We hire out robots for trade fairs, school days and stage shows, run by the hirer's own staff after an hour's training.
We need a battery-powered, child-size humanoid robot that walks and dances on two legs.

1. Quantity: 100 a year.
2. Height 900 mm, within 20 mm. Standing with its arms down, it must fit our flight cases, which are 500 mm wide inside.
3. Mass 25 kg at most. Our crew must be able to lift it by hand, also when it is switched off, with fingers clear of the joints.
4. Our stored routines command 21 driven axes: six in each leg, four in each arm and one at the waist. The head is not driven.
5. The torso turns 100° each way, the arms rise 130° sideways, the knees fold 120°, and both thighs rise 90° side by side so that it can sit. Every joint reaches 250°/s unloaded.
6. It holds poses on one leg, and rises onto the toes of one foot for a moment.
7. Each arm holds a 1 kg prop at full stretch for as long as a show needs. The hands don't grip; children touch them, so they must be soft and blunt.
8. One hour per charge at a mean draw of 200 W. Our chargers are for 48 V packs, and staff must swap packs without tools.
9. A stop control on the robot cuts power to all drives, even if one switch in its circuit sticks. A fall on a flat floor must not press it.
10. It will fall over on stage, and must be able to carry on afterwards.
11. Use is indoors, 5 to 35 °C, in dusty halls, never in rain.
12. Our depot must be able to replace any joint's drive within two hours with hand tools.
13. The maker is a small precision machine shop with two fitters. It has no equipment for large mouldings or castings.

The designer's answer:

## What one leg and one arm must carry

I size the joints at the 25 kg limit. My estimate by link is 12.6 kg for trunk, pelvis and arms, and 5.2 kg for each leg, 23 kg in all. On one leg, the trunk acts 102 mm from the standing hip and the free leg 204 mm: 12.6 × 9.81 × 0.102 + 5.2 × 9.81 × 0.204 = 23 N m, or 25 N m scaled to 25 kg. A 1 kg prop in each hand adds 2 × 9.81 × 0.102 = 2 N m. This case, 27 N m, decides the hip.

## Where 21 drives fit

Pitch and roll axes meet at each shoulder and hip, with the yaw axis below them along the limb. That leaves four choices.

| Choice | Taken | Set aside | Why it loses |
|---|---|---|---|
| Shoulder pitch drives | Inside the chest, robot 430 mm wide | Outside the chest | 57 mm more a side: 544 mm against 500 |
| Hip roll | Ø57 drive with a third gear stage, 72:1 | Same drive at 36:1 | 14 N m rated against 27 needed |
| | | Ø77 drive at 36:1 | 25 N m rated, 20 mm wider at each hip and 0.17 kg more in motor and gears |
| Ankle | Drives in the shin, with cranks and rods | Drives on the ankle's axes | A Ø57 body, plate and sole need 35.5 mm under an axis that lies 33 mm up, and their mass would swing at the leg's end |
| Leg cables at the waist | Loops folded round the drive | Through its centre | The encoder spindle fills the hollow shaft |

## One kind of drive, three sizes

Every joint gets a closed cartridge: frameless motor, planetary gears, crossed roller output bearing, driver board and two encoders. There are 14 small ones (Ø57 × 57), two long ones (Ø57 × 65) and five large ones (Ø77 × 57).

Rated output is motor torque × ratio × 0.965 per stage, capped at what the gears bear.

| Joint | Load case | Needs, N m | Ratio | Gives, rated / peak |
|---|---|---|---|---|
| Shoulder | 1 kg at 328 mm, arm's 2.6 kg taken at the elbow | 6.7 | 20 | 7.8 / 22 |
| Elbow | 1 kg at 192 mm, plus forearm | under 3 | 20 | 7.8 / 22 |
| Waist | 0.9 kg m² to 250°/s in 0.2 s | 20 | 36, large | 25 / 70 |
| Hip pitch | Level bow on two legs, 10.4 kg within 0.27 m | 14 | 36, large | 25 / 70 |
| Hip roll | One-leg stand, a prop in each hand | 27 | 72 | 27 / 50 |
| Hip yaw | Shin held out sideways | 3 | 36 | 14 / 40 |
| Knee | Crouch on two legs, thighs level; with two props 26.5, so only briefly | 24.5 | 36, large | 25 / 70 |
| Ankle pitch | Toes of one foot, 102 mm ahead | 25 | 36 | 14 / 40 |
| Ankle roll | Inner edge of one foot, 44 mm away | 11 | 20, with linkage | 9.6 / 27 |

At 64:1 the hip roll would give only 24 N m. At 80:1 it would hold more, but with the pack down to 39 V it would turn at only 3800 × 6 / 80 × 39 / 48 = 232°/s.

## Keeping bending out of the drives

With hip pitch and roll both at peak, 70 and 50 N m, the thigh is bent by 86 N m. The yaw drive's own bearing (pitch diameter 35.5 mm) would see 2 × 86 / 0.0355 = 4.8 kN against a static rating of 2.0. The hip yoke therefore runs on into the thigh as a journal with a 40 × 56 × 8 crossed roller bearing: 3.6 kN against 5.6.

The waist gets a 60 × 76 × 8 bearing for the same reason. If the pitch and roll drives of both hips tip the torso at peak, 172 N m together, it sees 2 × 172 / 0.068 = 5.1 kN against 8.7.

The roll joints of shoulders and hips, the elbows and the knees are forks, with the drive on one side and an idler bearing on the other.

## An ankle worked from the shin

A steel cross carries both ankle axes. The pitch crank and the cross's nose have equal 30 mm arms, joined by a rod. With the toes 50° down the effective arm shrinks to 20.8 mm, so 40 N m puts 1.9 kN into the rod; its ends are rated at 6.8 kN. The rod's upper pin is held at both ends, and the crank's axis has a second bearing in a strut on the shin.

The roll crank is 24 mm long and drives a link with spherical bearings, since its lower ball moves with both axes.

## Lifting and stopping

An 8 mm bar rises from the torso's top beam and carries two rubber grips above and behind the shoulders. At 25 kg, half the weight acts 116 mm outside the clamp: 123 N × 116 mm / 50.3 mm³ = 283 MPa, or 305 MPa with the twist, as the grips lie 53 mm further back. A jerk of twice the weight makes 610 MPa, which hardened 42CrMo4 carries, as it yields at about 900. A 6 mm bar would see about 1,450 MPa and bend.

The stop button has two contacts. Each opens one of two switch banks in series, so either cuts all drives. Its head sits 3 mm below the rim of a guard on the back.

## Materials and processes at 100 a year

| Pieces | Material | Process | What that asks of the shape |
|---|---|---|---|
| Drive housings, covers, retainers | 6061-T6 | Turned, milled, anodised | Round bodies, pockets open to one end |
| Rotor shafts, output flanges, hubs | 7075-T6 | Turned | Steps along one axis |
| Brackets, yokes, cheeks, forks, shins, pelvis frame, pitch cranks | 7075-T6 | Milled | Rounded inside corners, tool access |
| Waist base, side webs, shoulder mounts, top beam | 6061-T6 | Milled | Threads in the edges for the plates |
| Torso and foot plates; clamp rings | 6061-T6; 7075-T6 and S355 | Laser-cut | Flat, holes finished afterwards |
| Ankle cross, side shafts, pivots; roll cranks | 42CrMo4 | Turned; milled | Journals in one piece with the body |
| Pitch rods; handle bar | C45; 42CrMo4 | Turned; bent and hardened | One bend radius, 12 mm |
| Shells, forearms, neck, battery bay | ABS | Filament-printed; visible ones painted | Halves split front and back, 2.4 mm shell walls |
| Hand balls, grips; soles | Rubber | Moulded; cut | Small, simple moulds |
| Ear discs | Acrylic | Turned | Round |
| Driver boards; power board | FR4 | Circuit boards, reflow-soldered | Round, to fit the drives; flat, on the torso's front plate |

Printing suits shells that would otherwise need large moulds. Motors, gear sets, bearings, rod ends, battery, computer, sensors and prop straps are bought.

## Cables that turn with the joints

Five fused harnesses carry 48 V and CAN from drive to drive: 20 A for each leg, 10 A for each arm and the waist. At the waist, each leg's cable lies in its own lane of a round trough and folds back over itself at 13.5 mm radius, three cable diameters. The fold rolls as the torso turns. Elsewhere, slack loops bridge the joints.

## Building and opening it

Drives are closed and run in on the bench. The torso is built on the waist base, set on the pelvis frame's dowels and bolted from below through an opening in the frame's floor. On each side the leg follows from the hip down, then the arm. Shells, bonded handles and battery come last.

Two screws release the chest shell and bare the power board's fuses. With its two covers off, ten screws free a thigh from its yaw joint.

## Check against the brief

1. **Quantity:** no piece needs large tooling; the fitters' hours are to be tested.
2. **Size:** met, 894 mm high and 430 mm wide.
3. **Mass and lifting:** planned at 20 kg, 23 kg by adding up the links; to be weighed. The handle bar's strength is met by calculation; the fingers' room between grips and shoulders is to be tested.
4. **Axes:** met, 21.
5. **Movement:** met: waist 120°, arms 150°, knees 125°, thighs 100° side by side. The slowest joint, hip roll, makes 317°/s at 48 V and 257 at 39 V; the latter is only 3% over the 250 asked, and is to be measured.
6. **One leg:** not yet shown, and within reach only for upright poses with the free leg hanging and both arms held alike. There the hip roll gives 0.42 × 72 × 0.965³ = 27.2 N m, against 27.0 at 25 kg with a prop in each hand, held alike; at 23 kg it needs 25. Both margins are under a tenth on estimated masses, so the links must be weighed and the torque held on the bench before release. Its gears are rated at 28 N m. Missed when only the arm over the free leg is stretched out sideways with its prop: that adds the shoulder's 6.7 N m, and 27.0 + 6.7 = 33.7 N m is over the hip roll's rated torque, so it can hold such a pose only briefly. To hold it longer would take a longer motor and stronger gears, which the model doesn't have. Toe stands use the ankle's peak torque, so they are brief, as asked. The ankle roll can't hold the foot's inner edge for long either: the routines must keep the weight within 9.6 / (27 × 9.81) = 36 mm of its axis. Missed when the standing thigh leans more than about 30°, as the knee's load is then over its rated torque. A question to the buyer: do the stored routines hold such poses? With the thigh level the knee would need 25 × 9.81 × 0.2 = 49 N m against 25, and so a larger drive. That drive and its room in the thigh's fork would have to be worked out; the model doesn't have them.
7. **Props and hands:** met at the drives for torque, 6.7 against 7.8 N m with the prop centred on the hand; whether the closed drives shed the heat of a whole show at 35 °C is to be tested. As the hand doesn't grip, two rubber-lined hook-and-loop straps tie the prop's handle along the wrist, and the ball keeps them from sliding off. They sit 44 mm apart, and the outer one carries 9.81 × 82 / 44 = 18 N. Whether a handle slips in them during a dance is to be tested. The hands are 62 mm rubber balls, so blunt; how soft they are depends on the rubber's hardness, which is still to be chosen.
8. **Battery:** met with a new pack, 48 V × 5 Ah / 200 W = 1.2 h; below five sixths of its capacity it must be replaced. The pack latches in from behind. It charges to 13 × 4.2 = 54.6 V; the buyer must say whether the chargers suit that.
9. **Stop:** met by layout; whether the printed guard keeps its 3 mm in a fall is to be tested. There are no brakes, and with open windings a stopped robot would go limp at once. Each driver board therefore shorts its motor's windings when the power goes: a capacitor holds its three lower transistors on, so that the joints give way slowly. The robot still sinks or tips unless someone holds it; how fast, and whether the capacitor's charge lasts until it is down, is to be tested. Whenever children are within reach, it must stand still with its arms below the shoulders, as a moving arm could trap fingers at the grips, and one of the staff must hold it by both grips.
10. **Falls:** to be tested, above all on the printed forearms and neck.
11. **Dust and temperature:** to be tested. Sealed bearings and narrow gaps are the only seals.
12. **Drive exchange:** to be tested. Hip yaw is slow, as its screws lie behind the thigh bearing; at the ankle roll a lightly bonded bearing must be drawn out first, and at the waist both hip drives must come out first.
13. **Maker:** met for tooling. Two fitters have about 2 × 1,700 h / 100 = 34 hours for each robot with its 21 drives; whether that is enough is to be tested.

One more weak spot is the tied cable behind the knee, which would have only about 1 mm of room at a fold of 135°. The controller therefore stops the knee at 125°; the cable's room there is to be checked. With the drives cut it can't, and a sinking robot may fold the knee further, so the room at 135° is to be checked too.

design.py (build123d, millimetres) builds the pieces and their assembly, and ends with product, the parts list, where each made piece names the folder of its shop programs. Part 1 of 5:

FILE: design.py
"""Child-size humanoid with 21 driven axes. It faces -y; its left side is +x."""
import functools
import math
from bisect import bisect
from itertools import accumulate
from types import SimpleNamespace

from build123d import *


# ---------------------------------------------------------------- skeleton
HIP_X, THIGH, SHIN, ANKLE_HEIGHT = 102, 200, 177, 33
ANKLE_X, ANKLE_Y = -12, 7  # ankle centre, from the knee centre
WAIST_UP = 57  # hip axis to the underside of the waist bearing
SHOULDER_X, SHOULDER_UP, SHOULDER_RISE = 168, 205, 15  # from there; the pitch axis rises outward
UPPER_ARM, FOREARM = 136, 192
ELBOW_AHEAD = 23  # of the arm's yaw axis, so that the forearm folds past the yoke
HIP_BENT, ARM_BACK, ARM_OUT, ELBOW_BENT = 5, 9, 1, 25  # the standing pose, degrees
HIP_Z = ANKLE_HEIGHT + SHIN + THIGH * math.cos(math.radians(HIP_BENT))

# ---------------------------------------------------------------- screws: clearance hole, pitch, counterbore
CLEAR = {2: 2.2, 2.5: 2.9, 3: 3.4, 4: 4.5, 5: 5.5}
PITCH = {2: 0.4, 2.5: 0.45, 3: 0.5, 4: 0.7, 5: 0.8}
COUNTERBORE = {3: 6, 4: 7.5, 5: 9.5}
SUNK_HEAD = 2.24  # ISO 10642 head, in diameters
LEAD_IN, PRESS, SLIP, BOND, END_PLAY, SHIM = 0.4, 0.02, 0.03, 0.04, 0.05, 0.2


# ---------------------------------------------------------------- drives: z = 0 is the front face, the plug points along +y
def drive_size(name, od, stack, winding, gap, rim, rotor_bore, pilot, out_pcd, boss, torque, peak, rpm, gears_bear, grams):
    return SimpleNamespace(**locals(), case=name, longer=0, stator=od - 7, race=pilot + 11, mount_pcd=od - 8, cover_pcd=od - 3.8, seam_pcd=od - 3.5, stack_back=WINDING_BACK + (winding - stack) / 2)


RETAINER, RACE_FRONT, RACE_BACK, GEAR_BACK, WALL_BACK, SEAM, DRIVE_BACK = -2.5, -2.7, -7.7, -21.7, -23.7, -40, -57
FLANGE_FACE, FLANGE_RECESS, FLANGE_BACK, WINDING_BACK, MAGNET_FACE = -0.5, -5, -8.9, -46.5, -45.5
BOARD_FACE, BOARD_D, BOARD_T, BOARD_SCREW_R, BOARD_SCREWS = -47.5, 48, 1.6, 16.5, (30, 150)
COVER_FLOOR, ROLL_FLOOR, PIVOT_FLOOR, COVER_SEAT, SPIGOT_D, SPIGOT_H = -55, -54, -52, -52, 11, 2  # a cover that carries an idler has a thicker floor
ROTOR_BEARING = (10, 19, 5)  # 6800
SUN_SHANK, DOG_D, DOWEL_D, IDLER_PCD, CARRIER_PIN, SPINDLE_D, SPINDLE_WAY = 6, 3, 3, 30, 4, 2, 2.3
DOWEL_HOLE = DOWEL_D - PRESS
SEAM_DOWEL, SEAM_DOWELS, SEAM_DOWEL_IN, STATOR_KEY, KEY_DEEP = (2, 10), (15, 165), 4.5, 4.4, 2
SOCKET_W, SOCKET_H, SOCKET_FROM, SOCKET_TO, SOCKET_LEG_X, SOCKET_LEG_HOLE = 14, 5, 15.5, 23.5, 4.8, 1.8
SOCKET_MID, CATCH, PLUG_TO, HOOD_TO, LONG_PLUG_TO = (SOCKET_FROM + SOCKET_TO - 1) / 2, (18, 20), 38.5, 44.5, 46.5
PHASE_R, PHASE_PINS, PHASE_PIN_D, PHASE_HOLE, PHASE_PAD, PHASE_END, RELIEF = 21.6, (250, 270, 290), 1.5, 2.6, 3.4, -51.5, (-12.5, -19.5)
FET_Y, FET_H, BRIDGE_W, LAND_EDGE, BRIDGE_SCREW_R, BRIDGE_SCREWS = -12.6, 1, 27, -10.3, 21.2, (221, 319)  # the row of transistors, the land that cools it, and a screw at each of its ends
GAP_PAD, GAP_SQUEEZE = (BRIDGE_W, 4, 1), 0.3
HEAT_LAND = BOARD_FACE - BOARD_T - FET_H - GAP_PAD[2] + GAP_SQUEEZE
POCKET, POCKET_PITCH, ROTOR_HOLES = (4.2, 8), {"Small": 15, "Large": 10}, (7, 30, 9)  # in the housings, every so many degrees; in the large rotor's hub
RING_MAGNET, RING_SENSOR_R = (14, 20, 2.5), 10.3
# Planetary stages from the output back: ratio, planets, face width. Their flanks see at most 1060 MPa at rated torque and 1790 at peak
STAGES = {20: ((4, 5, 4.6), (5, 3, 3.6)), 36: ((4, 5, 4.6), (9, 3, 3.6)), 72: ((4, 5, 8.5), (4, 4, 3.6), (4.5, 3, 2.4))}
CARRIER_PLATE, PLANET_GAP, STAGE_EFFICIENCY = 1.4, 0.15, 0.965
PLUG_Z = BOARD_FACE - BOARD_T - SOCKET_H / 2
PLATE, LINK_GAP, OUT_SEAT = 4, 1, 3.5  # mounting plate; running gap to the driven link; seat of the output screws' heads
CUP_PLAY, PILOT_PLAY = 0.2, 0.1
SMALL = drive_size("Small", 57, 14, 22, 35, 1.6, 26, 30, 22, 39, 0.42, 1.2, 3800, (15, 40), (112, 49, 42, 57))
LARGE = drive_size("Large", 77, 10, 20, 51, 2.0, 40, 50, 40, 54, 0.75, 2.1, 3500, (30, 75), (192, 72, 72, 143))
LONG = SimpleNamespace(**{**vars(SMALL), "case": "Long", "longer": 8, "gears_bear": (28, 50), "grams": (*SMALL.grams[:2], 59, 88)})  # hip roll: the small drive with a third gear stage, to stand on one leg
SMALL_CUP, LARGE_CUP = (SMALL.od + CUP_PLAY) / 2, (LARGE.od + CUP_PLAY) / 2

# ---------------------------------------------------------------- shoulder and hip: origin where pitch and roll axes meet
ROLL_FACE = 27  # y of the roll drive's front face, which looks back
ROLL_BACK = ROLL_FACE + DRIVE_BACK
CRADLE_R, CRADLE_TIP, PAD_X = 32.5, 9, 33.5
SHOULDER_REACH, HIP_REACH, HIP_WALL = 64, 42.5, 5  # inward to the pitch drive's face
IDLER = (40, 52, 7)  # thin section bearing
RING_R, CHEEK_IN, CHEEK_SEAT, WING_OUT, STRAP_OUT, RING_OUT, WING_BEVEL, WING_TOP = 31, 32, 33, 38, 40, 41, 3, -31
ROLL_PAD, FLANGE_SEAT = CHEEK_IN + ROLL_BACK, 5.5  # the roll drive's cover stands out this far under the roll flange; seat of the flange's screws
YOKE_R, YOKE_TOP, WING_END, YOKE_END, STRAP_W = 31.5, -42, -65, -103, 36
YAW_FACE = YOKE_END + PLATE
CHEEK_SCREWS = [(x, z) for x in (-24, 24) for z in (-47.5, -57)]
CHANNEL_W, CHANNEL_TOP, CHANNEL_END, CHANNEL_FLOOR, RIB_X, RIB_W, RIB_Z = 24, -29.5, -99, 37, 5, 2, (-82, -57)
CLAMP_Z, CLAMP_SIZE, CLAMP_SCREW_X, CABLE_LANE = -35, (22, 7, 9), 7.5, -42.4
CABLE_D, LEG_CABLE_D = 3.5, 4.5  # a CAN pair and two thin-walled ETFE cores of 0.75 and of 1.5 mm2
YAW_BEARING, YAW_SEAT, YAW_CUP = (40, 56, 8), 77.5, 30.4  # second bearing of the hip's yaw, its seat above the knee, and the cup round it
YAW_CLIP, YAW_CLIP_WAY, NECK_END = (38.8, 43.4, 1), 1.1, 74.9  # spiral ring under it, the width of its groove, and the end of the yoke's neck
CLAMP_RING_T, YAW_SCREWS, YAW_EAR = 3, [(x, y) for x in (-21, 21) for y in (-23.3, 23.3)], 3.2

# ---------------------------------------------------------------- elbow and knee: origin on the axis, midway between the cheeks
FORK_GAP, FORK_PLAY, HUB_TOP = 32.5, 0.6, 6  # the play lies on the pivot's side
HINGE_FACE = FORK_GAP - HUB_TOP
PIVOT_BEARING, PIVOT_SEAT, PIVOT_WAY, PIVOT_CUP = (10, 19, 5), 18.99, 16, 14  # 6800, its N7 seat, the shoulder's bore, and the pivot's foot that passes it
KNEE_PIVOT, ELBOW_PIVOT, PIVOT_BORE, KEEPER_DROP = 12, 17, 5.2, 12.7
KNEE_DOWEL, KNEE_DOWELS, ELBOW_SLEEVE = (5, 12), (210, 330), (4.3, 6, 10)
FORE_W, FORE_DEEP, FORE_CREASE, FORE_NECK, FORE_D, FORE_WALL, FORE_EDGE = 84, 50, -56, -94, 40, 5.5, 3
BALL_D, BALL_NECK, HAND_SPIGOT, HAND_SEAT, ELBOW_SEAT = 62, 24, 30, -14, 13.3
PROP_STRAP, PROP_STRAPS = (25, 2), (-110, -154)  # width and thickness; their places on the wrist, from the elbow
FORK_OUT, FORK_R, FORK_TOP, FORK_ROOF, KNEE_SEAT = 40, 28, YAW_SEAT + YAW_BEARING[2], 72.5, 9
KNEE_R, KNEE_W, HOOD_R, HOOD_EDGE, COVER_TOP, COVER_SCREW, CABLE_EYE = 43, 86, 39.8, -12, 89, (7, 27), (25.5, 23)
COVER_WAY = 18  # the rear cover is open from this far behind the knee's axis
WALL = 2.4  # of all shells
THIGH_ROWS = [(14, 42.6, 31, 2.8), (40, 42.4, 32, 2.8), (60, 40, 33, 2.7), (COVER_TOP, 37.5, 33.5, 2.6)]  # z, half width, half depth, fullness

# ---------------------------------------------------------------- shin (origin: knee centre) and foot (origin: ankle centre)
PITCH_FACE, PITCH_DROP, PITCH_ARM, SLEEVE_R, SLEEVE_SEAM = 8, -72, 30, 31.5, -14
ROLL_UP, ROLL_AHEAD, ROLL_ARM, ROLL_RAISED = 46, 11, 24, 18  # roll drive above and ahead of the ankle; its crank, raised by so many degrees
LINK_INSIDE, LINK_AHEAD, POSTS, LINK_PIN = 29, 14, ((-10.3, -6.3), (5.5, 10.5)), (4, 20)  # the link's lower ball, from the ankle's centre, and the two posts beside it
HEAD_R, HEAD_IN, HEAD_TOP = 41.5, -31, -16
BLOCK_X, BLOCK_FRONT, BLOCK_TOP, BLOCK_BOTTOM, CRANK_ROOF = (-45, 38), -43.5, -38, -53, -40.3
LUG_IN, LUG_OUT, LUG_R = 9, 15.5, 8.5
CRANK_END, CRANK_TOP, CRANK_SEAT, CRANK_HUB, WEB_FACE, CRANK_PIN, JOURNAL_PIN = 7, 8.3, 9, 18.7, 22.2, (6, 16), (10, 24)  # the pitch crank and its outer web
STRUT_BEARING, STRUT_X, STRUT_W, STRUT_T, STRUT_END, STRUT_SCREWS, STRUT_SEAT = (10, 26, 8), PITCH_FACE + WEB_FACE + 0.5, 14, 6.5, -66, (-31, -43, -55), 2.5  # 6000; screws and end from its axis
STRUT_RIB, SHIN_POCKET = (-137, -97), (-30.5, -41.5, 16)
WAY_Y, WAY_Z = 16, -88  # front and lower edge of the cable's way through the sleeve
ROLL_PLATE, ROLL_BEARING_AT, ROLL_HUB_TOP, ROLL_SPIGOT, ROLL_CRANK_TOP, ROLL_CRANK_SEAT = 5, 0.5, 6, 10, 10, 11
ROD_BALL, ROD_END, ROD_THREAD, LOCK_NUT, ROD_D = 9, 30, (6, 1, 10), 3, 8  # rod ends M6; the thread's size, pitch and engagement
ROD_X = PITCH_FACE + CRANK_SEAT + ROD_BALL / 2
ROD_LENGTH = math.hypot(ANKLE_Y, SHIN + PITCH_DROP)
SWIVEL = SimpleNamespace(bore=4, race=14, width=4.5, ball=10, long=11, neck=6)
CRANK_SWIVEL = SimpleNamespace(bore=6, race=16, width=5, ball=13, long=9, neck=9)  # GEH 6
LINK_TOP = Vector(0, -(ROLL_AHEAD + ROLL_CRANK_SEAT + CRANK_SWIVEL.long / 2), ROLL_UP) + Vector(-ROLL_ARM, 0, 0).rotate(Axis.Y, ROLL_RAISED)
LINK_RISE = LINK_TOP - Vector(-LINK_INSIDE, -LINK_AHEAD, 0)
ROLL_LEVERAGE = LINK_INSIDE * LINK_RISE.Z / (ROLL_ARM * LINK_RISE.dot(Vector(0, 0, 1).rotate(Axis.Y, ROLL_RAISED)))
CROSS_D, CROSS_FLAT, CROSS_NOSE, SIDE_SHAFT_D, PIN_D, NOSE_JOURNAL = 18, LUG_IN - 1 - END_PLAY, -49, 11, 8, 10
TOWER_BACK, TOWER_FRONT, TOWER_R, HEEL_FRONT = -50, -58, 10, 9
FOOT_W, FOOT_TOE, FOOT_HEEL, FOOT_X, FOOT_T, SOLE_T = 80, -102, 72, -4, 4, 3
FOOT_TOP = -ANKLE_HEIGHT + FOOT_T + SOLE_T
FOOT_BASE = FOOT_TOP + 8
BRACKET_SCREWS, HEEL_SCREWS = [(3, -45), (-25, -45), (-25, -25), (-25, -4)], [(-13, 16), (13, 16)]

# ---------------------------------------------------------------- pelvis (origin: between the hips)
PELVIS_X, PELVIS_Y = HIP_X - HIP_REACH + HIP_WALL, 40
DECK, DECK_TOP, FRAME_FLOOR, DECK_WINDOW = 43, WAIST_UP - CLAMP_RING_T - 1, -44, (35, 53, 19)
PELVIS_ROWS = [(-66, 43, 50, 3), (-59, 50, 56, 3), (-28, 63, 62, 3), (3, 78, 67, 3), (32, 86, 71, 2.8), (47, 87, 72, 2.7), (62, 83, 72, 2.5), (76, 76, 71.5, 2.3)]
PAN_X, PAN_Y, PAN_BOTTOM, RIM_LOW, RIM_R, PELVIS_SCREW, HIP_SWEEP = 58.5, 47, -60, 56, 137, (26, -30), 50
HIP_SWING, HIP_RISE, HIP_NOTCH = 130, 100, HIP_X - YOKE_R - 1.5  # the thigh's swing each way, its rise with the legs together, and the flank that it passes

# ---------------------------------------------------------------- waist: a second bearing under the drive, and a trough round both for the legs' cables
WAIST_BEARING, WAIST_FACE, WAIST_SHOULDER, WAIST_BOSS = (60, 76, 8), 15, 64.5, 40.6  # the drive's face above the bearing's underside; the inner ring's shoulders; the wall round the outer ring
WAIST_RING, WAIST_SCREWS, WAIST_EAR, WAIST_DOWEL = (70, 91), (83.2, 8, 22.5), 3.2, (5, 12)
LOOP_R, LANES, LOOP_AT, LOOP_EXIT = 3 * LEG_CABLE_D, (50.5, 55.3), 190, 90  # each cable folds back over itself in its own lane; the fold's and the way out's angles from +x
TROUGH, TROUGH_WALL, TROUGH_H, TROUGH_SCREWS = (46, 59.8), 1.8, WALL + 2 * LOOP_R + LEG_CABLE_D, [(x, y) for x in (-46, 46) for y in (-26, 26)]

# ---------------------------------------------------------------- torso (origin: the waist bearing's underside)
FRAME_Y, FRAME_T, BASE_X, BASE_LOW, BASE_TOP, BEAM_Z = 40, 4, 45, 31, 43, (214, 226)
FRAME_OUT = FRAME_Y + FRAME_T
BASE_SCREW, BEAM_SCREW, MOUNT_DEEP, MOUNT_SCREW, DRUM_SCREW = (37, 37), (32, 220), 10, 16, (6, 37)
WEB_X, WEB_T, WEB_TOP, WEB_SCREWS = 40, 8, 85, (48.5, 80)
DRUM_R, DRUM_LOW, DRUM_TOP, WELL, WELL_D = 66, -2.5, 79.5, (76, 181), 14
CHEST_ROWS = [(0, 72, 252, 78, 164, 7, 2.5), (40, 72, 251.5, 77, 164, 7, 2.5), (70, 72, 249, 74, 165, 5.5, 2.5), (85, 76, 247, 71, 167, 4.2, 2.5), (100, 89, 244.5, 66, 172, 3.4, 2.5),
              (112, 106, 242, 60, 177, 3, 2.5), (122, 126, 238, 53, 184, 2.8, 2.5), (130, 151, 231, 43, 191, 2.6, 2.5), (135, 173, 223, 31, 198, 2.4, 2.4)]  # x, bottom, top, half depth, z of that depth, fullness below and above
PACK_W, PACK_Z, PACK_Y, BAY_WALL, BAY_PLAY, BAY_SCREWS = 80, (97, 210), (-10, 76), 2, 0.3, [(x, z) for x in (-47, 47) for z in (118, 190)]  # 13 cells 21700 lie crosswise, in rows of 4, 5 and 4
PACK_MID, PACK_SOCKET_Z, BLADE, BLADE_X, SOCKET_SCREW_X, SOCKET_SINK = sum(PACK_Z) / 2, PACK_Z[1] - 19, (1.2, 6, 20), 8, 17, 0.5
STOP_AT, STOP_PAD, STOP_WELL, STOP_GUARD = (-74, 137), 53, 60, 30  # the well leaves 15 for fingers round the head, and its rim stands 3 above it
FAN_AT, FAN_PITCH, SPEAKER_Z = (69, 138), 24, 52
RESISTOR_AT, RESISTOR_HOLES, RESISTOR_TAG, RESISTOR_FOOT = (61, 114), ((-10, 9), (10, -9)), (22, 7.5), 2.4
CUT_OUT, CUT_OUT_LUG = (-9.2, -9, 4.6), 0.8  # the thermal fuse's end, on the resistor
STANDOFF, COMPUTER_Z, COMPUTER_HOLES, POWER_Z, POWER_SIZE, POWER_HOLES = 6, 150, (88, 58), 140, (84, 90), (74, 80)
BUS_Z, BUS_HOLES, IMU_Z, IMU_HOLES, FUSE_PEG = 105, 54, 84, 22, (-6, 23)
HARNESS = {"right arm": (-42, -17, 180), "left arm": (42, -17, 0), "waist": (-22, -45, -90), "right leg": (0, -45, -90), "left leg": (22, -45, -90)}  # sockets at the power board's edge: x, z from its middle, way out
POWER_LEADS = {"bus": (-24, 39), "computer": (-37, 23), "stop": (-35, 6), "fan": (37, 16), "right lamp": (-29, 23), "left lamp": (37, 23), "brake": (23.5, -4.5)}
SUPPLY = SimpleNamespace(width=15.6, height=8.2, pitch=7.2, pin=3.5, leg=2.8, legs_at=38, back=34.5, floor=45, mouth=52.5, end=61)  # XT60PW and its plug, at the board's top edge
ANCHOR_Z, ANCHORS = 45.5, {"right leg": -0.5, "left leg": 22}  # the clamps of the legs' cables on the front plate
BAR_D, BAR_R, BAR_MIDDLE, BAR_CLIMB, BAR_SLOPE, BAR_END, HANDLE_DROOP = 8, 12, 45, 56, 81, 32, 4
BAR_LEAN, BAR_SLIT = 50, 0.6  # it leans back, clear of the shoulders' swing
BAR_Z, BAR_CLAMP_TOP, BAR_CLAMP_L = BEAM_Z[1] + BAR_SLIT / 2, BEAM_Z[1] + 11, 44
BAR_SCREWS, BAR_SCREW_SEAT, NECK_SCREWS, NECK_FLOOR = (30, 16), 5.6, (18, 28), 8
FERRULE_D, FERRULE_L, CORE_D, GRIP_D, GRIP_L, GRIP_END, CORE_BORE = 29, 33, 16, 22, 97, 4, (12, 90)
FLARE_FOOT, FLARE_Z = (110, 50), (236, 254.5)
NECK_D, NECK_TOP, COLLAR_R, MAST_T, MAST_SCREWS = 53, 298, 33, 4, [(0, 372), (-14, 336), (14, 336)]
SKULL_R, CHIN, SKULL_Y, SKULL_Z, SKULL_TILT = 69, 92.5, -4, 359, 12
EAR_D, EAR_Z, EAR_FLANGE, EAR_RIM, EAR_TOP, LAMP_D, LAMP_LEAD = 57, 346, 61, 66.5, 74.5, 30, (29, 3)


# ================================================================ features
UP = (Align.CENTER, Align.CENTER, Align.MIN)
X, Y, Z = Vector(1, 0, 0), Vector(0, 1, 0), Vector(0, 0, 1)
CUT = Mode.SUBTRACT


def frame(origin, z, y):
    return Plane(origin, x_dir=Vector(y).cross(Vector(z)), z_dir=z).location


def ring(pcd, count, start=0, z=0):
    return [Rot(0, 0, start + k * 360 / count) * Pos(pcd / 2, 0, z) for k in range(count)]


def around(radius, angles, z=0):
    return [Rot(0, 0, a) * Pos(radius, 0, z) for a in angles]


def front(y):
    """The plane at y, seen from the front: x right, z up; it extrudes toward -y."""
    return Plane.XZ.offset(-y)


def side(x):
    """The plane at x: y right, z up; it extrudes toward +x."""
    return Plane.YZ.offset(x)


def area(u0, u1, v0, v1, radius=0, mode=Mode.ADD):
    with Locations(((u0 + u1) / 2, (v0 + v1) / 2)):
        RectangleRounded(abs(u1 - u0), abs(v1 - v0), radius, mode=mode) if radius else Rectangle(abs(u1 - u0), abs(v1 - v0), mode=mode)


def disc(u, v, radius, mode=Mode.ADD):
    with Locations((u, v)):
        Circle(radius, mode=mode)


def outline(*points, mode=Mode.ADD):
    turn = sum(a[0] * b[1] - a[1] * b[0] for a, b in zip(points, points[1:] + points[:1]))
    Polygon(*(points if turn > 0 else points[::-1]), align=None, mode=mode)


def both_sides(*half):
    return [*half, *((-u, v) for u, v in half[::-1] if u)]


def blend(sketch, radius, *near):
    """Rounds the sketch's corners that lie nearest to the points."""
    fillet([sketch.vertices().sort_by_distance((*p, 0))[0] for p in near], radius)


def slab(x0, x1, y0, y1, z0, z1, mode=Mode.ADD):
    with Locations(((x0 + x1) / 2, (y0 + y1) / 2, (z0 + z1) / 2)):
        Box(abs(x1 - x0), abs(y1 - y0), abs(z1 - z0), mode=mode)


def rod(d, z0, z1, mode=Mode.ADD):
    with Locations((0, 0, (z0 + z1) / 2)):
        Cylinder(d / 2, abs(z1 - z0), mode=mode)


def turned(*corners, edge=LEAD_IN, mode=Mode.ADD):
    """Revolves (diameter, z) corners about z; outside corners get a lead-in where there is room."""
    points, cut = [Vector(d / 2, z) for d, z in dict.fromkeys(corners)], []
    if sum(a.cross(b).Z for a, b in zip(points, points[1:] + points[:1])) < 0:
        points.reverse()
    for a, p, b in zip(points[-1:] + points, points, points[1:] + points[:1]):
        u, v = (a - p).normalized(), (b - p).normalized()
        sharp = edge and p.X > 0 and v.cross(u).Z > 0.99 and min((a - p).length, (b - p).length) >= 2.5 * edge
        cut += [p + u * edge, p + v * edge] if sharp else [p]
    with BuildPart() as solid:
        with BuildSketch(Plane.XZ):
            Polygon(*((p.X, p.Y) for p in cut), align=None)
        revolve(axis=Axis.Z)
    add(solid.part, mode=mode)


def hollow(*steps):
    """Cuts a round hole of (diameter, z) steps."""
    turned((0, steps[0][1]), *steps, (0, steps[-1][1]), edge=0, mode=CUT)


def seat(d, depth):
    """A bore from z = 0 down, with its lead-in."""
    hollow((d + 2 * LEAD_IN, 0), (d, -LEAD_IN), (d, -depth))


def tapped(d, depth):
    """A blind thread from z = 0 down, drilled three pitches deeper."""
    core = d - PITCH[d]
    hollow((d, 0), (d, -depth), (core, -depth), (core, -depth - 3 * PITCH[d]))


def reamed(d, depth):
    """A blind dowel hole from z = 0 down, drilled deeper for the reamer."""
    core = round(d - 0.2, 1)
    hollow((d, 0), (d, -depth), (core, -depth), (core, -depth - 1))


def countersunk(d, depth):
    hollow((SUNK_HEAD * d, 0), (CLEAR[d], (CLEAR[d] - SUNK_HEAD * d) / 2), (CLEAR[d], -depth))


def counterbored(d, top, seat_z, bottom):
    hollow((COUNTERBORE[d], top), (COUNTERBORE[d], seat_z), (CLEAR[d], seat_z), (CLEAR[d], bottom))


def mount_holes(size, plate=PLATE, opening=None):
    """In a drive's frame: the opening for its output and the six screws of its front face."""
    rod(opening or size.boss + 1, 0, plate, CUT)
    with Locations(*ring(size.mount_pcd, 6, 30, plate)):
        countersunk(3, plate)


def eared(radius, ears, ear, fillet_r=4.1):
    """A disc with a round ear at each of the points."""
    with BuildSketch() as sketch:
        Circle(radius)
        with Locations(*ears):
            Circle(ear)
        fillet([v for v in sketch.vertices() if abs(math.hypot(v.X, v.Y) - radius) < 0.01 and min(math.dist((v.X, v.Y), p) for p in ears) < ear + 0.01], fillet_r)
    return sketch.sketch


def output_boss(size, top, d=None):
    """In a drive's frame: the driven link's boss, whose rim clamps the output bearing's inner ring through its shim."""
    rim, d = size.pilot + 4, d or size.boss
    steps = [(rim, 0.5), (d, 0.5)] if d != rim else []
    turned((0, RETAINER), (rim - 2 * LEAD_IN, RETAINER), (rim, RETAINER + LEAD_IN), *steps, (d, top), (0, top), edge=0)


def output_screws(size, top, seat_z, bottom=FLANGE_FACE):
    with Locations(*ring(size.out_pcd, 6)):
        counterbored(4, top, seat_z, bottom) if top > seat_z else rod(CLEAR[4], bottom, top, CUT)


def output_holes(size, top, seat_z=OUT_SEAT):
    """In a drive's frame: pilot recess, six screws and the dowel that clocks the link."""
    with Locations(frame((0, 0, RETAINER), -Z, Y)):
        seat(size.pilot + PILOT_PLAY, FLANGE_FACE - RETAINER)
    output_screws(size, top, seat_z)
    with Locations((0, size.out_pcd / 2 + 1, 0)):
        rod(DOWEL_D + 0.1, FLANGE_FACE, 3, CUT)


def even(rows, count):
    """Rows at even steps, on curves that pass through the given ones and never overshoot them."""
    steps = [math.hypot(b[0] - a[0], max(abs(v - u) for u, v in zip(a[1:4], b[1:4]))) for a, b in zip(rows, rows[1:])]
    rates = [[(v - u) / h for u, v in zip(a, b)] for a, b, h in zip(rows, rows[1:], steps)]
    slopes = [rates[0], *([2 * p * q / (p + q) if p * q > 0 else 0 for p, q in zip(a, b)] for a, b in zip(rates, rates[1:])), rates[-1]]
    out = []
    for i in range(count):
        s, k = i * sum(steps) / (count - 1), 0
        while k < len(steps) - 1 and s > steps[k]:
            s, k = s - steps[k], k + 1
        t, h = s / steps[k], steps[k]
        out.append([(1 + 2 * t) * (1 - t) ** 2 * a + t * (1 - t) ** 2 * h * p + t * t * (3 - 2 * t) * b + t * t * (t - 1) * h * q for a, b, p, q in zip(rows[k], rows[k + 1], slopes[k], slopes[k + 1])])
    return out


def arch(s, low, high, depth, mid, n_low, n_high, base, spans=20):
    """Half a section at s: from low over (mid, depth) to high, standing on base."""
    fine = []
    for k in range(401):
        c, n = math.cos(k * math.pi / 400), n_high if k < 200 else n_low
        rise = math.sin(k * math.pi / 400) ** (2 / n) if 0 < k < 400 else 0
        fine.append(Vector(s, mid + ((high if k < 200 else low) - mid) * abs(c) ** (2 / n), base + (depth - base) * rise))
    run = [0, *accumulate((b - a).length for a, b in zip(fine, fine[1:]))]
    spots = [(bisect(run, along := run[-1] * k / spans) - 1, along) for k in range(1, spans)]
    points = [fine[0], *(fine[i] + (fine[i + 1] - fine[i]) * ((along - run[i]) / (run[i + 1] - run[i])) for i, along in spots), fine[-1]]
    curve = Edge.make_spline(points, [Z * (way * run[-1] / spans) for way in (1, -1)], parameters=list(range(spans + 1)), scale=False)
    return Wire([curve, Edge.make_line(fine[-1], fine[0])])


def half_body(rows, plane, wall=0, count=16):
    """The front half of a smooth body through rows (s, low, high, depth, mid, fullness low, fullness high); with wall, the room inside it."""
    rows = even(rows, count)
    if wall:
        slope = lambda k, i: (rows[min(k + 1, count - 1)][i] - rows[max(k - 1, 0)][i]) / (rows[min(k + 1, count - 1)][0] - rows[max(k - 1, 0)][0])
        rows = [[r[0], *(r[i] + way * wall * math.hypot(1, slope(k, i)) for i, way in ((1, 1), (2, -1), (3, -1))), *r[4:]] for k, r in enumerate(rows)]
    return Solid.make_loft([plane * arch(*r, -0.5 if wall else 0) for r in rows])


def upright_half(rows, wall=0, count=12):
    return half_body([(z, -a, a, b, 0, n, n) for z, a, b, n in rows], Plane((0, 0, 0), x_dir=Z, z_dir=-Y), wall, count)


def mirrored(left):
    with BuildPart() as right:
        add(left)
        mirror(about=Plane.YZ, mode=Mode.REPLACE)
    return right.part


# ================================================================ drive pieces
def housing(size):
    _, bearing, width = ROTOR_BEARING
    gear, wall, seam, shoulder, relief = (z - size.longer for z in (GEAR_BACK, WALL_BACK, SEAM, size.stack_back + size.stack, RELIEF[1]))
    lip, bore, under = gear - 2 * width, size.stator + 0.05, Rot(180, 0, 0)
    with BuildPart() as part:
        turned((size.race, RETAINER), (size.od, RETAINER), (size.od, seam), (bore, seam), (bore, shoulder), (size.stator - 2, shoulder), (size.stator - 2, wall), (bearing + 3, wall),
               (bearing + 3, lip - 1.5), (bearing - 3, lip - 1.5), (bearing - 3, lip), (bearing, lip), (bearing, gear), (size.race, gear), edge=0)
        rod(size.od - 4, RELIEF[0], relief, CUT)  # the ring gear is bonded at its two ends
        rims = [(size.race, RETAINER), (size.od, RETAINER), (size.od, seam), (bore, seam), (bearing, gear)]
        chamfer([e for e in part.edges().filter_by(GeomType.CIRCLE) if any(abs(2 * e.radius - d) + abs(e.arc_center.Z - z) < 0.01 for d, z in rims)], 0.3)
        with Locations(*ring(size.mount_pcd, 6, 30, RETAINER)):
            tapped(3, 7)
        with Locations(*ring(size.mount_pcd, 3, 0, RETAINER)):
            tapped(2.5, 7)
        with Locations(*around(size.mount_pcd / 2 + 0.25, [a for a in range(0, 360, POCKET_PITCH[size.name]) if a % 30 or a % 120 == 60], RETAINER)):  # lighten the wall between the threads; the retainer shuts them
            rod(POCKET[0], -POCKET[1], 0, CUT)
        with Locations(*ring(size.race - 6, 4, 45)):  # for the ring gear's dogs, which the bond fills round
            rod(DOG_D + 0.1, wall, gear, CUT)
        with Locations((0, size.stator / 2 - 0.7, 0)):  # the stator's key
            rod(STATOR_KEY + 0.1, seam, seam + KEY_DEEP, CUT)
        with Locations(*(p * under for p in ring(size.cover_pcd, 4, 45, seam))):
            tapped(2, 5)
        with Locations(*(p * under for p in around(size.seam_pcd / 2, SEAM_DOWELS, seam))):
            reamed(SEAM_DOWEL[0] + SLIP, SEAM_DOWEL_IN)  # the dowels are bonded, as a press would bulge the thin wall
    return part.part


def retainer(size):
    with BuildPart() as part:
        rod(size.od, RETAINER, 0)
        rod(size.race - 4, RETAINER, 0, CUT)
        with Locations(*ring(size.mount_pcd, 6, 30)):
            rod(CLEAR[3], RETAINER, 0, CUT)
        with Locations(*ring(size.mount_pcd, 3)):
            countersunk(2.5, -RETAINER)
    return part.part


def flange(size):
    with BuildPart() as part:
        turned((0, FLANGE_FACE), (size.pilot, FLANGE_FACE), (size.pilot, RACE_BACK), (size.pilot + 4, RACE_BACK), (size.pilot + 4, FLANGE_BACK), (0, FLANGE_BACK))
        if size is LARGE:
            rod(size.out_pcd - 10, FLANGE_RECESS, 0, CUT)
        rod(SPINDLE_D + SLIP, FLANGE_BACK, 0, CUT)
        with Locations(*ring(size.out_pcd, 3, 30)):  # the carrier's pins are pressed in
            rod(CARRIER_PIN - PRESS, FLANGE_BACK, 0, CUT)
        with Locations(*ring(size.out_pcd, 6)):
            rod(4, FLANGE_BACK, 0, CUT)
        with Locations((0, size.out_pcd / 2 + 1, 0)):
            rod(DOWEL_HOLE, FLANGE_BACK, 0, CUT)
    return part.part


def rotor_shaft(size):
    (journal, _, width), (_, magnet, thick) = ROTOR_BEARING, RING_MAGNET
    shoulder, back, hub = GEAR_BACK - 2 * width, size.stack_back - 2, size.rotor_bore - 0.03
    with BuildPart() as part:
        turned((SUN_SHANK, GEAR_BACK - 0.2), (journal, GEAR_BACK - 0.2), (journal, shoulder), (journal + 2, shoulder), (journal + 2, shoulder - 2.5), (hub, shoulder - 2.5), (hub, back), (hub + 1.2, back),
               (hub + 1.2, back - 1), (magnet + BOND, back - 1), (magnet + BOND, MAGNET_FACE + thick), (18, MAGNET_FACE + thick), (18, shoulder - 5.5), (SUN_SHANK, shoulder - 5.5), edge=0.3)
        with BuildSketch():  # keys the sun gear
            RegularPolygon((SUN_SHANK + BOND) / 2, 6, major_radius=False, rotation=30)
        extrude(amount=MAGNET_FACE, mode=CUT)
        if size is LARGE:
            with Locations(*ring(*ROTOR_HOLES[1:])):
                rod(ROTOR_HOLES[0], MAGNET_FACE, 0, CUT)
    return part.part


def cover(size, floor=COVER_FLOOR):
    """Its back is shut."""
    rest, room, posts, lugs = BOARD_FACE - BOARD_T, BOARD_D / 2 - 0.5, around(BOARD_SCREW_R, BOARD_SCREWS), around(BRIDGE_SCREW_R, BRIDGE_SCREWS)
    with BuildPart() as part:
        turned((size.stator + 0.1, SEAM), (size.od, SEAM), (size.od, DRIVE_BACK), (0, DRIVE_BACK), (0, rest), (size.stator + 0.1, rest), edge=0.3)
        with BuildSketch(Plane.XY.offset(rest)):  # takes the transistors' heat through the gap pad; the board rests on the ledge and the two lugs round it
            Circle(room)
            with Locations(*(p * Pos(2, 0) for p in lugs)):
                SlotOverall(8.8, 4.8, mode=CUT)
            offset(amount=-2.1)
            offset(amount=2.1)
        extrude(amount=HEAT_LAND - rest, mode=CUT)
        with BuildSketch(Plane.XY.offset(rest)) as pocket:  # room for the tall parts
            Circle(room)
            area(-room, room, -room, LAND_EDGE, mode=CUT)
            blend(pocket, 2.5, (-room, LAND_EDGE), (room, LAND_EDGE))
        extrude(amount=floor - rest, mode=CUT)
        with Locations(*posts):
            rod(5, floor, rest)
        with Locations(*around(PHASE_R, PHASE_PINS)):  # keeps the metal 0.9 from the phases' pads and 1.5 from their sockets' ends
            rod(PHASE_PAD + 1.8, PHASE_END - 1.5, rest, CUT)
        with BuildSketch(Plane.XY.offset(rest)):  # the socket's bay
            area(-SOCKET_W / 2 - 1, SOCKET_W / 2 + 1, SOCKET_FROM - 0.4, SOCKET_TO + 0.5, 2)
        extrude(amount=COVER_FLOOR - rest, mode=CUT)
        if size is LARGE:
            with BuildSketch(Plane.XY.offset(rest)):
                Circle(size.stator / 2 - 0.5)
                Circle(room + 2, mode=CUT)
            extrude(amount=COVER_FLOOR - rest, mode=CUT)
        with BuildSketch(front(size.od / 2)):  # the plug's window
            with Locations((0, PLUG_Z)):
                RectangleRounded(SOCKET_W, SOCKET_H + 0.6, 2)
        extrude(amount=size.od / 2 - SOCKET_TO + 2, mode=CUT)
        with BuildSketch(Plane.XY.offset(DRIVE_BACK)):  # scallops for the screw heads
            with PolarLocations(size.cover_pcd / 2 + 2, 4, 45):
                SlotOverall(8.4, 4.4)
        extrude(amount=COVER_SEAT - DRIVE_BACK, mode=CUT)
        with Locations(*ring(size.cover_pcd, 4, 45)):
            rod(CLEAR[2], COVER_SEAT, SEAM, CUT)
        with Locations(*around(size.seam_pcd / 2, SEAM_DOWELS, SEAM)):  # the dowels enter before the stator's pins do, and carry the idler's load over the seam
            reamed(SEAM_DOWEL[0] + SLIP, SEAM_DOWEL[1] - SEAM_DOWEL_IN + 0.5)
        with Locations(*(p * Pos(0, 0, rest) for p in posts + lugs)):
            tapped(2, 4.5)
    return part.part


def pivot_cover(size):
    """With the spigot and the thread of a fork's pivot, whose screw shuts it."""
    end, boss = DRIVE_BACK - SPIGOT_H, BOARD_FACE - BOARD_T - 1
    with BuildPart() as part:
        add(cover(size, PIVOT_FLOOR))
        turned((0, PIVOT_FLOOR), (SPIGOT_D, PIVOT_FLOOR), (SPIGOT_D, end), (0, end), edge=0.3)
        rod(8, PIVOT_FLOOR, boss)
        rod(5, end, boss, CUT)
    return part.part


def make_roll_cover():
    """With the pad and the spigot of the roll flange. The two threads under the transistors are blind; the flange's screws shut the others."""
    pad = DRIVE_BACK - ROLL_PAD
    with BuildPart() as part:
        add(cover(SMALL, ROLL_FLOOR))
        turned((0, DRIVE_BACK + 1), (IDLER[0] + 3, DRIVE_BACK + 1), (IDLER[0] + 3, pad), (SPIGOT_D, pad), (SPIGOT_D, pad - SPIGOT_H), (0, pad - SPIGOT_H), edge=0.3)
        for place in ring(IDLER_PCD, 6, 0, pad):
            with Locations(place * Rot(180, 0, 0)):
                tapped(3, 5.3) if place.position.Y < LAND_EDGE else rod(3, pad - ROLL_FLOOR, 0, CUT)
    return part.part


def make_small_housing(): return housing(SMALL)
def make_large_housing(): return housing(LARGE)
def make_long_housing(): return housing(LONG)
def make_small_retainer(): return retainer(SMALL)
def make_large_retainer(): return retainer(LARGE)
def make_small_flange(): return flange(SMALL)
def make_large_flange(): return flange(LARGE)
def make_small_rotor_shaft(): return rotor_shaft(SMALL)
def make_large_rotor_shaft(): return rotor_shaft(LARGE)
def make_small_cover(): return cover(SMALL)
def make_large_cover(): return cover(LARGE)
def make_elbow_cover(): return pivot_cover(SMALL)
def make_knee_cover(): return pivot_cover(LARGE)


def make_driver_board():
    with BuildPart() as board:
        with BuildSketch():
            Circle(BOARD_D / 2)
            with Locations(*around(BOARD_SCREW_R, BOARD_SCREWS), *around(BRIDGE_SCREW_R, BRIDGE_SCREWS)):
                Circle(CLEAR[2] / 2, mode=CUT)
            with Locations(*around(PHASE_R, PHASE_PINS)):
                Circle(PHASE_HOLE / 2, mode=CUT)
            for way in (-1, 1):
                disc(way * SOCKET_LEG_X, SOCKET_MID, SOCKET_LEG_HOLE / 2, CUT)
        extrude(amount=BOARD_T)
    return board.part


def hub(size):
    """Fills the gap between a drive's output and a fork's cheek, so that the fork slides on sideways."""
    with BuildPart() as part:
        output_boss(size, HUB_TOP)
        chamfer(part.edges().sort_by(Axis.Z)[-1], 0.6)
        output_holes(size, HUB_TOP, HUB_TOP)
        rod(size.out_pcd - 12, FLANGE_FACE, HUB_TOP, CUT)
    return part.part


def make_elbow_hub():
    with BuildPart() as part:
        add(hub(SMALL))
        with Locations(*ring(SMALL.out_pcd, 6)):  # the forearm's sleeves stand in these
            rod(ELBOW_SLEEVE[1], ELBOW_SEAT - ELBOW_SLEEVE[2], HUB_TOP, CUT)
    return part.part


def make_knee_hub():
    with BuildPart() as part:
        add(hub(LARGE))
        with Locations(*around(LARGE.out_pcd / 2, KNEE_DOWELS)):
            rod(KNEE_DOWEL[0] + SLIP, FLANGE_FACE, HUB_TOP, CUT)
    return part.part


def pivot(length):
    """The journal of a fork's inner cheek. Its foot caps the spigot of the drive's cover, whose face is z = 0, and a screw through it draws it down."""
    journal, cup, deep = PIVOT_BEARING[0] - SLIP, SPIGOT_D + SLIP, 0.3 - SPIGOT_H
    with BuildPart() as part:
        turned((cup, deep), (PIVOT_CUP, deep), (PIVOT_CUP, 1.5), (journal, 1.5), (journal, length), (PIVOT_BORE, length), (PIVOT_BORE, 0), (cup, 0), edge=0.3)
    return part.part


def make_knee_pivot(): return pivot(KNEE_PIVOT)
def make_elbow_pivot(): return pivot(ELBOW_PIVOT)


# ================================================================ shoulder and hip
ROLL_DRIVE = frame((0, ROLL_FACE, 0), Y, Z)
YAW_DRIVE = frame((0, 0, YAW_FACE), -Z, -Y)


def pitch_output(reach):
    return frame((-reach, 0, 0), X, Y)


def bracket(size, reach, pad, roller):
    face = ROLL_FACE + roller.longer
    with BuildPart() as part:
        with BuildSketch(front(face + PLATE)) as plate:
            Circle(CRADLE_R)
            area(-PAD_X, 0, -pad, pad)
            meet = -math.sqrt(CRADLE_R**2 - pad**2)
            blend(plate, 6, (meet, pad), (meet, -pad))
        extrude(amount=face + PLATE - ROLL_BACK)
        with BuildSketch(front(face)):  # open to the outside, so that a driver reaches the output screws
            Circle(SMALL_CUP)
            area(-CRADLE_TIP, CRADLE_R, -CRADLE_R, CRADLE_R)
        extrude(amount=face - ROLL_BACK, mode=CUT)
        with Locations(Pos(0, roller.longer, 0) * ROLL_DRIVE):
            mount_holes(roller)
        with Locations(pitch_output(reach)):
            output_boss(size, reach - PAD_X)
            output_holes(size, reach)
            rod(size.out_pcd - 12, FLANGE_FACE, reach - PAD_X, CUT)
            if size is SMALL:  # the long boss is a tube down to its screws' seats
                rod(size.out_pcd + COUNTERBORE[4] + 0.5, OUT_SEAT, reach, CUT)
    return part.part


def make_shoulder_bracket(): return bracket(SMALL, SHOULDER_REACH, 20, SMALL)
def make_hip_bracket(): return bracket(LARGE, HIP_REACH, 27.5, LONG)


def make_roll_flange():
    """z = 0 lies on the pad of the roll drive's cover."""
    top, bore = RING_OUT - CHEEK_IN, SPIGOT_D + PILOT_PLAY
    with BuildPart() as part:
        turned((bore, 0), (IDLER[0], 0), (IDLER[0], top), (bore, top))
        with Locations(*ring(IDLER_PCD, 6)):
            counterbored(3, top, FLANGE_SEAT, 0)
    return part.part


def yoke_body(roller, opening=None):
    back = CHEEK_SEAT + roller.longer
    with BuildPart() as part:
        with BuildSketch(Plane.XY.offset(YOKE_END)) as cup:
            Circle(YOKE_R)
            area(-STRAP_W / 2, STRAP_W / 2, -CHEEK_SEAT, 0)  # seats the front cheek's strap
            blend(cup, 6, (-STRAP_W / 2, -26), (STRAP_W / 2, -26))
        extrude(amount=WING_END - YOKE_END)
        with BuildSketch(Plane.XY.offset(WING_END)):
            area(-YOKE_R - 0.2, YOKE_R + 0.2, -CHEEK_SEAT, back, 3)
        extrude(amount=YOKE_TOP - WING_END)
        with Locations((0, 0, YOKE_TOP)):
            seat(2 * SMALL_CUP, YOKE_TOP - YAW_FACE)
        slab(-8.5, 8.5, -CHEEK_SEAT, 0, YOKE_TOP - 10, YOKE_TOP, CUT)  # for the yaw drive's plug
        with Locations(YAW_DRIVE):
            mount_holes(SMALL, opening=opening)
        with BuildSketch(side(-YOKE_R - 1)):  # air for the yaw drive
            area(-11, 11, YAW_FACE + 13, YOKE_TOP - 7, 6)
        extrude(amount=2 * YOKE_R + 2, mode=CUT)
        with BuildSketch(front(back)):
            area(-11, 11, YAW_FACE + 8, YOKE_TOP - 7, 6)
        extrude(amount=back, mode=CUT)
        with Locations(*(frame((x, y, z), Y * y, Z) for x, z in CHEEK_SCREWS for y in (-CHEEK_SEAT, back))):
            tapped(4, 8.5)
    return part.part


def make_shoulder_yoke():
    return yoke_body(SMALL)


def make_hip_yoke():
    """The neck between it and the thigh is its own, and runs on into the thigh as the journal of the bearing that takes the leg's bending."""
    bore, journal, shoulder, end, clip = SMALL.pilot + 5, YAW_BEARING[0] - PRESS, FORK_TOP - THIGH, NECK_END - THIGH, YAW_SEAT - SHIM - THIGH
    with BuildPart() as part:
        add(yoke_body(LONG, bore))
        turned((bore, YOKE_END), (YAW_BEARING[0] + 2, YOKE_END), (YAW_BEARING[0] + 2, shoulder), (journal, shoulder), (journal, clip), (YAW_CLIP[0], clip), (YAW_CLIP[0], clip - YAW_CLIP_WAY), (journal, clip - YAW_CLIP_WAY),
               (journal, end + LEAD_IN), (journal - 2 * LEAD_IN, end), (bore + 2 * LEAD_IN, end), (bore, end + LEAD_IN), edge=0)
    return part.part

def front_cheek(wing_top=0):
    tangent = Vector(RING_R - 0.6, 0).rotate(Axis.Z, -45)
    with BuildPart() as part:
        with BuildSketch(front(-CHEEK_IN)) as wings:
            area(-RING_R, RING_R, WING_END, wing_top)
            if wing_top:
                area(-STRAP_W / 2, STRAP_W / 2, wing_top, 0)
                blend(wings, 3.5, *((way * x, wing_top) for way in (-1, 1) for x in (STRAP_W / 2, RING_R)))
        extrude(amount=WING_OUT - CHEEK_IN)
        chamfer(part.edges().filter_by(Axis.X).group_by(Axis.Z)[0].sort_by(Axis.Y)[0], WING_BEVEL)
        with BuildSketch(front(-CHEEK_IN)) as strap:
            Circle(RING_R)
            area(-STRAP_W / 2, STRAP_W / 2, YOKE_END, 0)
            blend(strap, 3.5, *((way * STRAP_W / 2, z) for way in (-1, 1) for z in (-25, YOKE_END)))
        extrude(amount=STRAP_OUT - CHEEK_IN)
        with BuildSketch(front(-STRAP_OUT)):  # the ring stands proud of the strap, and tapers to the channel
            Circle(RING_R - 0.6)
            outline(*both_sides((0, 0), (tangent.X, tangent.Y), (0, 2 * tangent.Y)))
        extrude(amount=RING_OUT - STRAP_OUT)
        slab(-RING_R, RING_R, -CHEEK_SEAT, 0, YOKE_END, YOKE_TOP, CUT)  # this ledge rests on the yoke's body
        with BuildSketch(front(-CHANNEL_FLOOR)):
            area(-CHANNEL_W / 2, CHANNEL_W / 2, CHANNEL_END, CHANNEL_TOP, 2)
            for x in (-RIB_X, RIB_X):  # ribs guide the cable
                area(x - RIB_W / 2, x + RIB_W / 2, *RIB_Z, 0.8, CUT)
        extrude(amount=RING_OUT - CHANNEL_FLOOR, mode=CUT)
        with BuildSketch(front(-CHEEK_IN)):  # for the yaw drive's plug
            area(-8.5, 8.5, YOKE_TOP - 10, YOKE_TOP - 1.5, 2)
        extrude(amount=RING_OUT - CHEEK_IN, mode=CUT)
        with Locations(frame((0, -CHEEK_IN, 0), Y, Z)):
            seat(IDLER[1] - PRESS, IDLER[2])
            rod(IDLER[1] - 3, -IDLER[2] - 0.6, 0, CUT)  # the shoulder touches the outer ring only
            rod(IDLER[0] + 1, CHEEK_IN - RING_OUT, 0, CUT)
            with Locations(*((x, CLAMP_Z, 0) for x in (-CLAMP_SCREW_X, CLAMP_SCREW_X))):
                rod(2.5, CHEEK_IN - CHANNEL_FLOOR, 0, CUT)
        with Locations(*(frame((x, -WING_OUT, z), -Y, Z) for x, z in CHEEK_SCREWS)):
            countersunk(4, WING_OUT - CHEEK_SEAT)
    return part.part


def make_front_cheek():
    """The shoulder's. Its wings begin below the ring, so that the cable from the roll drive's plug passes when the arm is raised; the rear cheek keeps the outline."""
    return front_cheek(WING_TOP)


def make_hip_cheek(): return front_cheek()


def make_rear_cheek():
    with BuildPart() as part:
        with BuildSketch(front(WING_OUT)) as wings:
            Circle(RING_R)
            area(-RING_R, RING_R, WING_END, 0)
            blend(wings, 3.5, (-RING_R, WING_END), (RING_R, WING_END))
            area(-16, 16, -59, -22, 6, CUT)
        extrude(amount=WING_OUT - CHEEK_IN)
        slab(-RING_R, RING_R, 0, CHEEK_SEAT, YOKE_END, YOKE_TOP, CUT)
        with Locations(ROLL_DRIVE):
            output_boss(SMALL, CHEEK_IN - ROLL_FACE)
            output_holes(SMALL, WING_OUT - ROLL_FACE)
            rod(SMALL.out_pcd - 12, FLANGE_FACE, WING_OUT - ROLL_FACE, CUT)
            with Locations(*ring(49, 8)[:5]):
                rod(8, 0, WING_OUT - ROLL_FACE, CUT)
        with Locations(*(frame((x, WING_OUT, z), Y, Z) for x, z in CHEEK_SCREWS)):
            countersunk(4, WING_OUT - CHEEK_SEAT)
    return part.part


def cable_clamp(d):
    length, width, height = CLAMP_SIZE
    with BuildPart() as part:
        with BuildSketch():
            RectangleRounded(length, width, 1.5)
        extrude(amount=height)
        slab(0.2 - d / 2, d / 2 - 0.2, -width, width, 0, d / 2 - CABLE_LANE - CHANNEL_FLOOR, CUT)  # squeezes the jacket
        with Locations((-CLAMP_SCREW_X, 0, height), (CLAMP_SCREW_X, 0, height)):
            countersunk(2.5, height)
    return part.part


def make_shoulder_cable_clamp(): return cable_clamp(CABLE_D)
def make_hip_cable_clamp(): return cable_clamp(LEG_CABLE_D)


# ================================================================ arm
ARM_YAW_OUTPUT = frame((0, ELBOW_AHEAD, UPPER_ARM + YAW_FACE), -Z, X)
HINGE_DRIVE, HINGE_OUTPUT = frame((HINGE_FACE, 0, 0), X, Y), frame((HINGE_FACE, 0, 0), X, Z)


@functools.cache
def make_left_elbow_carrier():
    near, far = ELBOW_AHEAD - SMALL.boss / 2, ELBOW_AHEAD + SMALL.boss / 2
    low, top = 15, UPPER_ARM + YOKE_END - 1.5
    with BuildPart() as part:
        with Locations(ARM_YAW_OUTPUT):
            output_boss(SMALL, UPPER_ARM + YAW_FACE - low)
        slab(0, HINGE_FACE, near, far, low, top)  # the saddle that reaches the drive's front face
        with Locations(HINGE_DRIVE):
            rod(2 * SMALL_CUP, -80, 0, CUT)
        with BuildSketch(side(HINGE_FACE)):
            Circle(SMALL_CUP)
            outline((-10, 26.5), (near, top), (far, top), (far, low), (24.5, -14))
        extrude(amount=PLATE)
        with Locations(HINGE_DRIVE):
            mount_holes(SMALL)
        with Locations(ARM_YAW_OUTPUT):
            output_holes(SMALL, UPPER_ARM + YAW_FACE - low)
    return part.part


def make_right_elbow_carrier(): return mirrored(make_left_elbow_carrier())


def funnel(x, y, d):
    """The two ends of the forearm's taper: a rectangle with round corners at the crease, and a circle at the neck."""
    top, neck, r = [], [], FORE_EDGE
    spot = lambda a: Vector(d / 2, 0, FORE_NECK).rotate(Axis.Z, a)
    rim = lambda k, a: Vector((x - r) * (1, -1, -1, 1)[k % 4], (y - r) * (1, 1, -1, -1)[k % 4], FORE_CREASE) + Vector(r, 0, 0).rotate(Axis.Z, 90 * k + a)
    for k in range(4):
        top += [Edge.make_three_point_arc(rim(k, 0), rim(k, 45), rim(k, 90)), Edge.make_line(rim(k, 90), rim(k + 1, 0))]
        neck += [Edge.make_three_point_arc(*(spot(90 * k + a) for a in angles)) for angles in ((30, 45, 60), (60, 90, 120))]
    return [Face(Wire(top)), Face(Wire(neck))]


def make_forearm():
    half, deep, wrist = FORE_W / 2, FORE_DEEP / 2, BALL_NECK - FOREARM
    bore, room = FORE_D - 2 * FORE_WALL, (FORK_GAP - 1, deep - FORE_WALL)
    with BuildPart() as part:
        with BuildSketch(side(-half)):
            Circle(deep)
            area(-deep, deep, FORE_CREASE, 0)
        extrude(amount=FORE_W)
        fillet([e for e in part.edges() if abs(e.center().X) > half - 0.1 and e.center().Z > FORE_CREASE + 0.1], FORE_EDGE)
        loft(funnel(half, deep, FORE_D), ruled=True)
        rod(FORE_D, wrist, FORE_NECK)
        rod(HAND_SPIGOT, HAND_SEAT - FOREARM, wrist)
        with BuildSketch(side(-FORK_GAP - FORK_PLAY)):  # the fork's mouth flares, to fold past the carrier
            outline(*both_sides((6, -30.5), (14, -35.5), (18, -39.5), (deep, -39.5), (deep, deep)))
        extrude(amount=2 * FORK_GAP + FORK_PLAY, mode=CUT)
        chamfer([e for e in part.edges().filter_by(GeomType.CIRCLE) if abs(e.radius - deep) < 0.01 and abs(e.center().X) < FORK_GAP + 1], 0.8)
        slab(-room[0], room[0], -room[1], room[1], FORE_CREASE, 0, CUT)  # hollow
        loft(funnel(*room, bore), ruled=True, mode=CUT)
        rod(bore, wrist + 6, FORE_NECK, CUT)
        with Locations(HINGE_OUTPUT), Locations(*ring(SMALL.out_pcd, 6)):
            hollow((8.2, half - HINGE_FACE), (8.2, ELBOW_SEAT), (ELBOW_SLEEVE[1], ELBOW_SEAT), (ELBOW_SLEEVE[1], HUB_TOP))
        with Locations(frame((-half, 0, 0), -X, Z)):  # the bearing is bonded in, as a printed seat holds no press fit
            seat(PIVOT_BEARING[1] + 0.2, PIVOT_BEARING[2])
            rod(PIVOT_WAY, FORK_GAP - half, 0, CUT)
            with Locations((0, -KEEPER_DROP)):  # a screw's head keeps it there
                rod(2.3, -7.5, 0, CUT)
        with Locations((0, 0, HAND_SEAT - FOREARM)):  # heat-set insert
            rod(6, 0, 13, CUT)
    return part.part


def make_hand_ball():
    socket = 0.98 * HAND_SPIGOT  # it stretches over the spigot
    with BuildPart() as ball:
        Sphere(BALL_D / 2)
        hollow((BALL_D, BALL_D), (BALL_D, BALL_NECK), (socket, BALL_NECK), (socket, HAND_SEAT), (CLEAR[5], HAND_SEAT), (CLEAR[5], HAND_SEAT - 7), (10.5, HAND_SEAT - 7), (10.5, -BALL_D))
    return ball.part


# ================================================================ thigh
HIP_YAW_OUTPUT = frame((0, 0, THIGH + YAW_FACE), -Z, X)
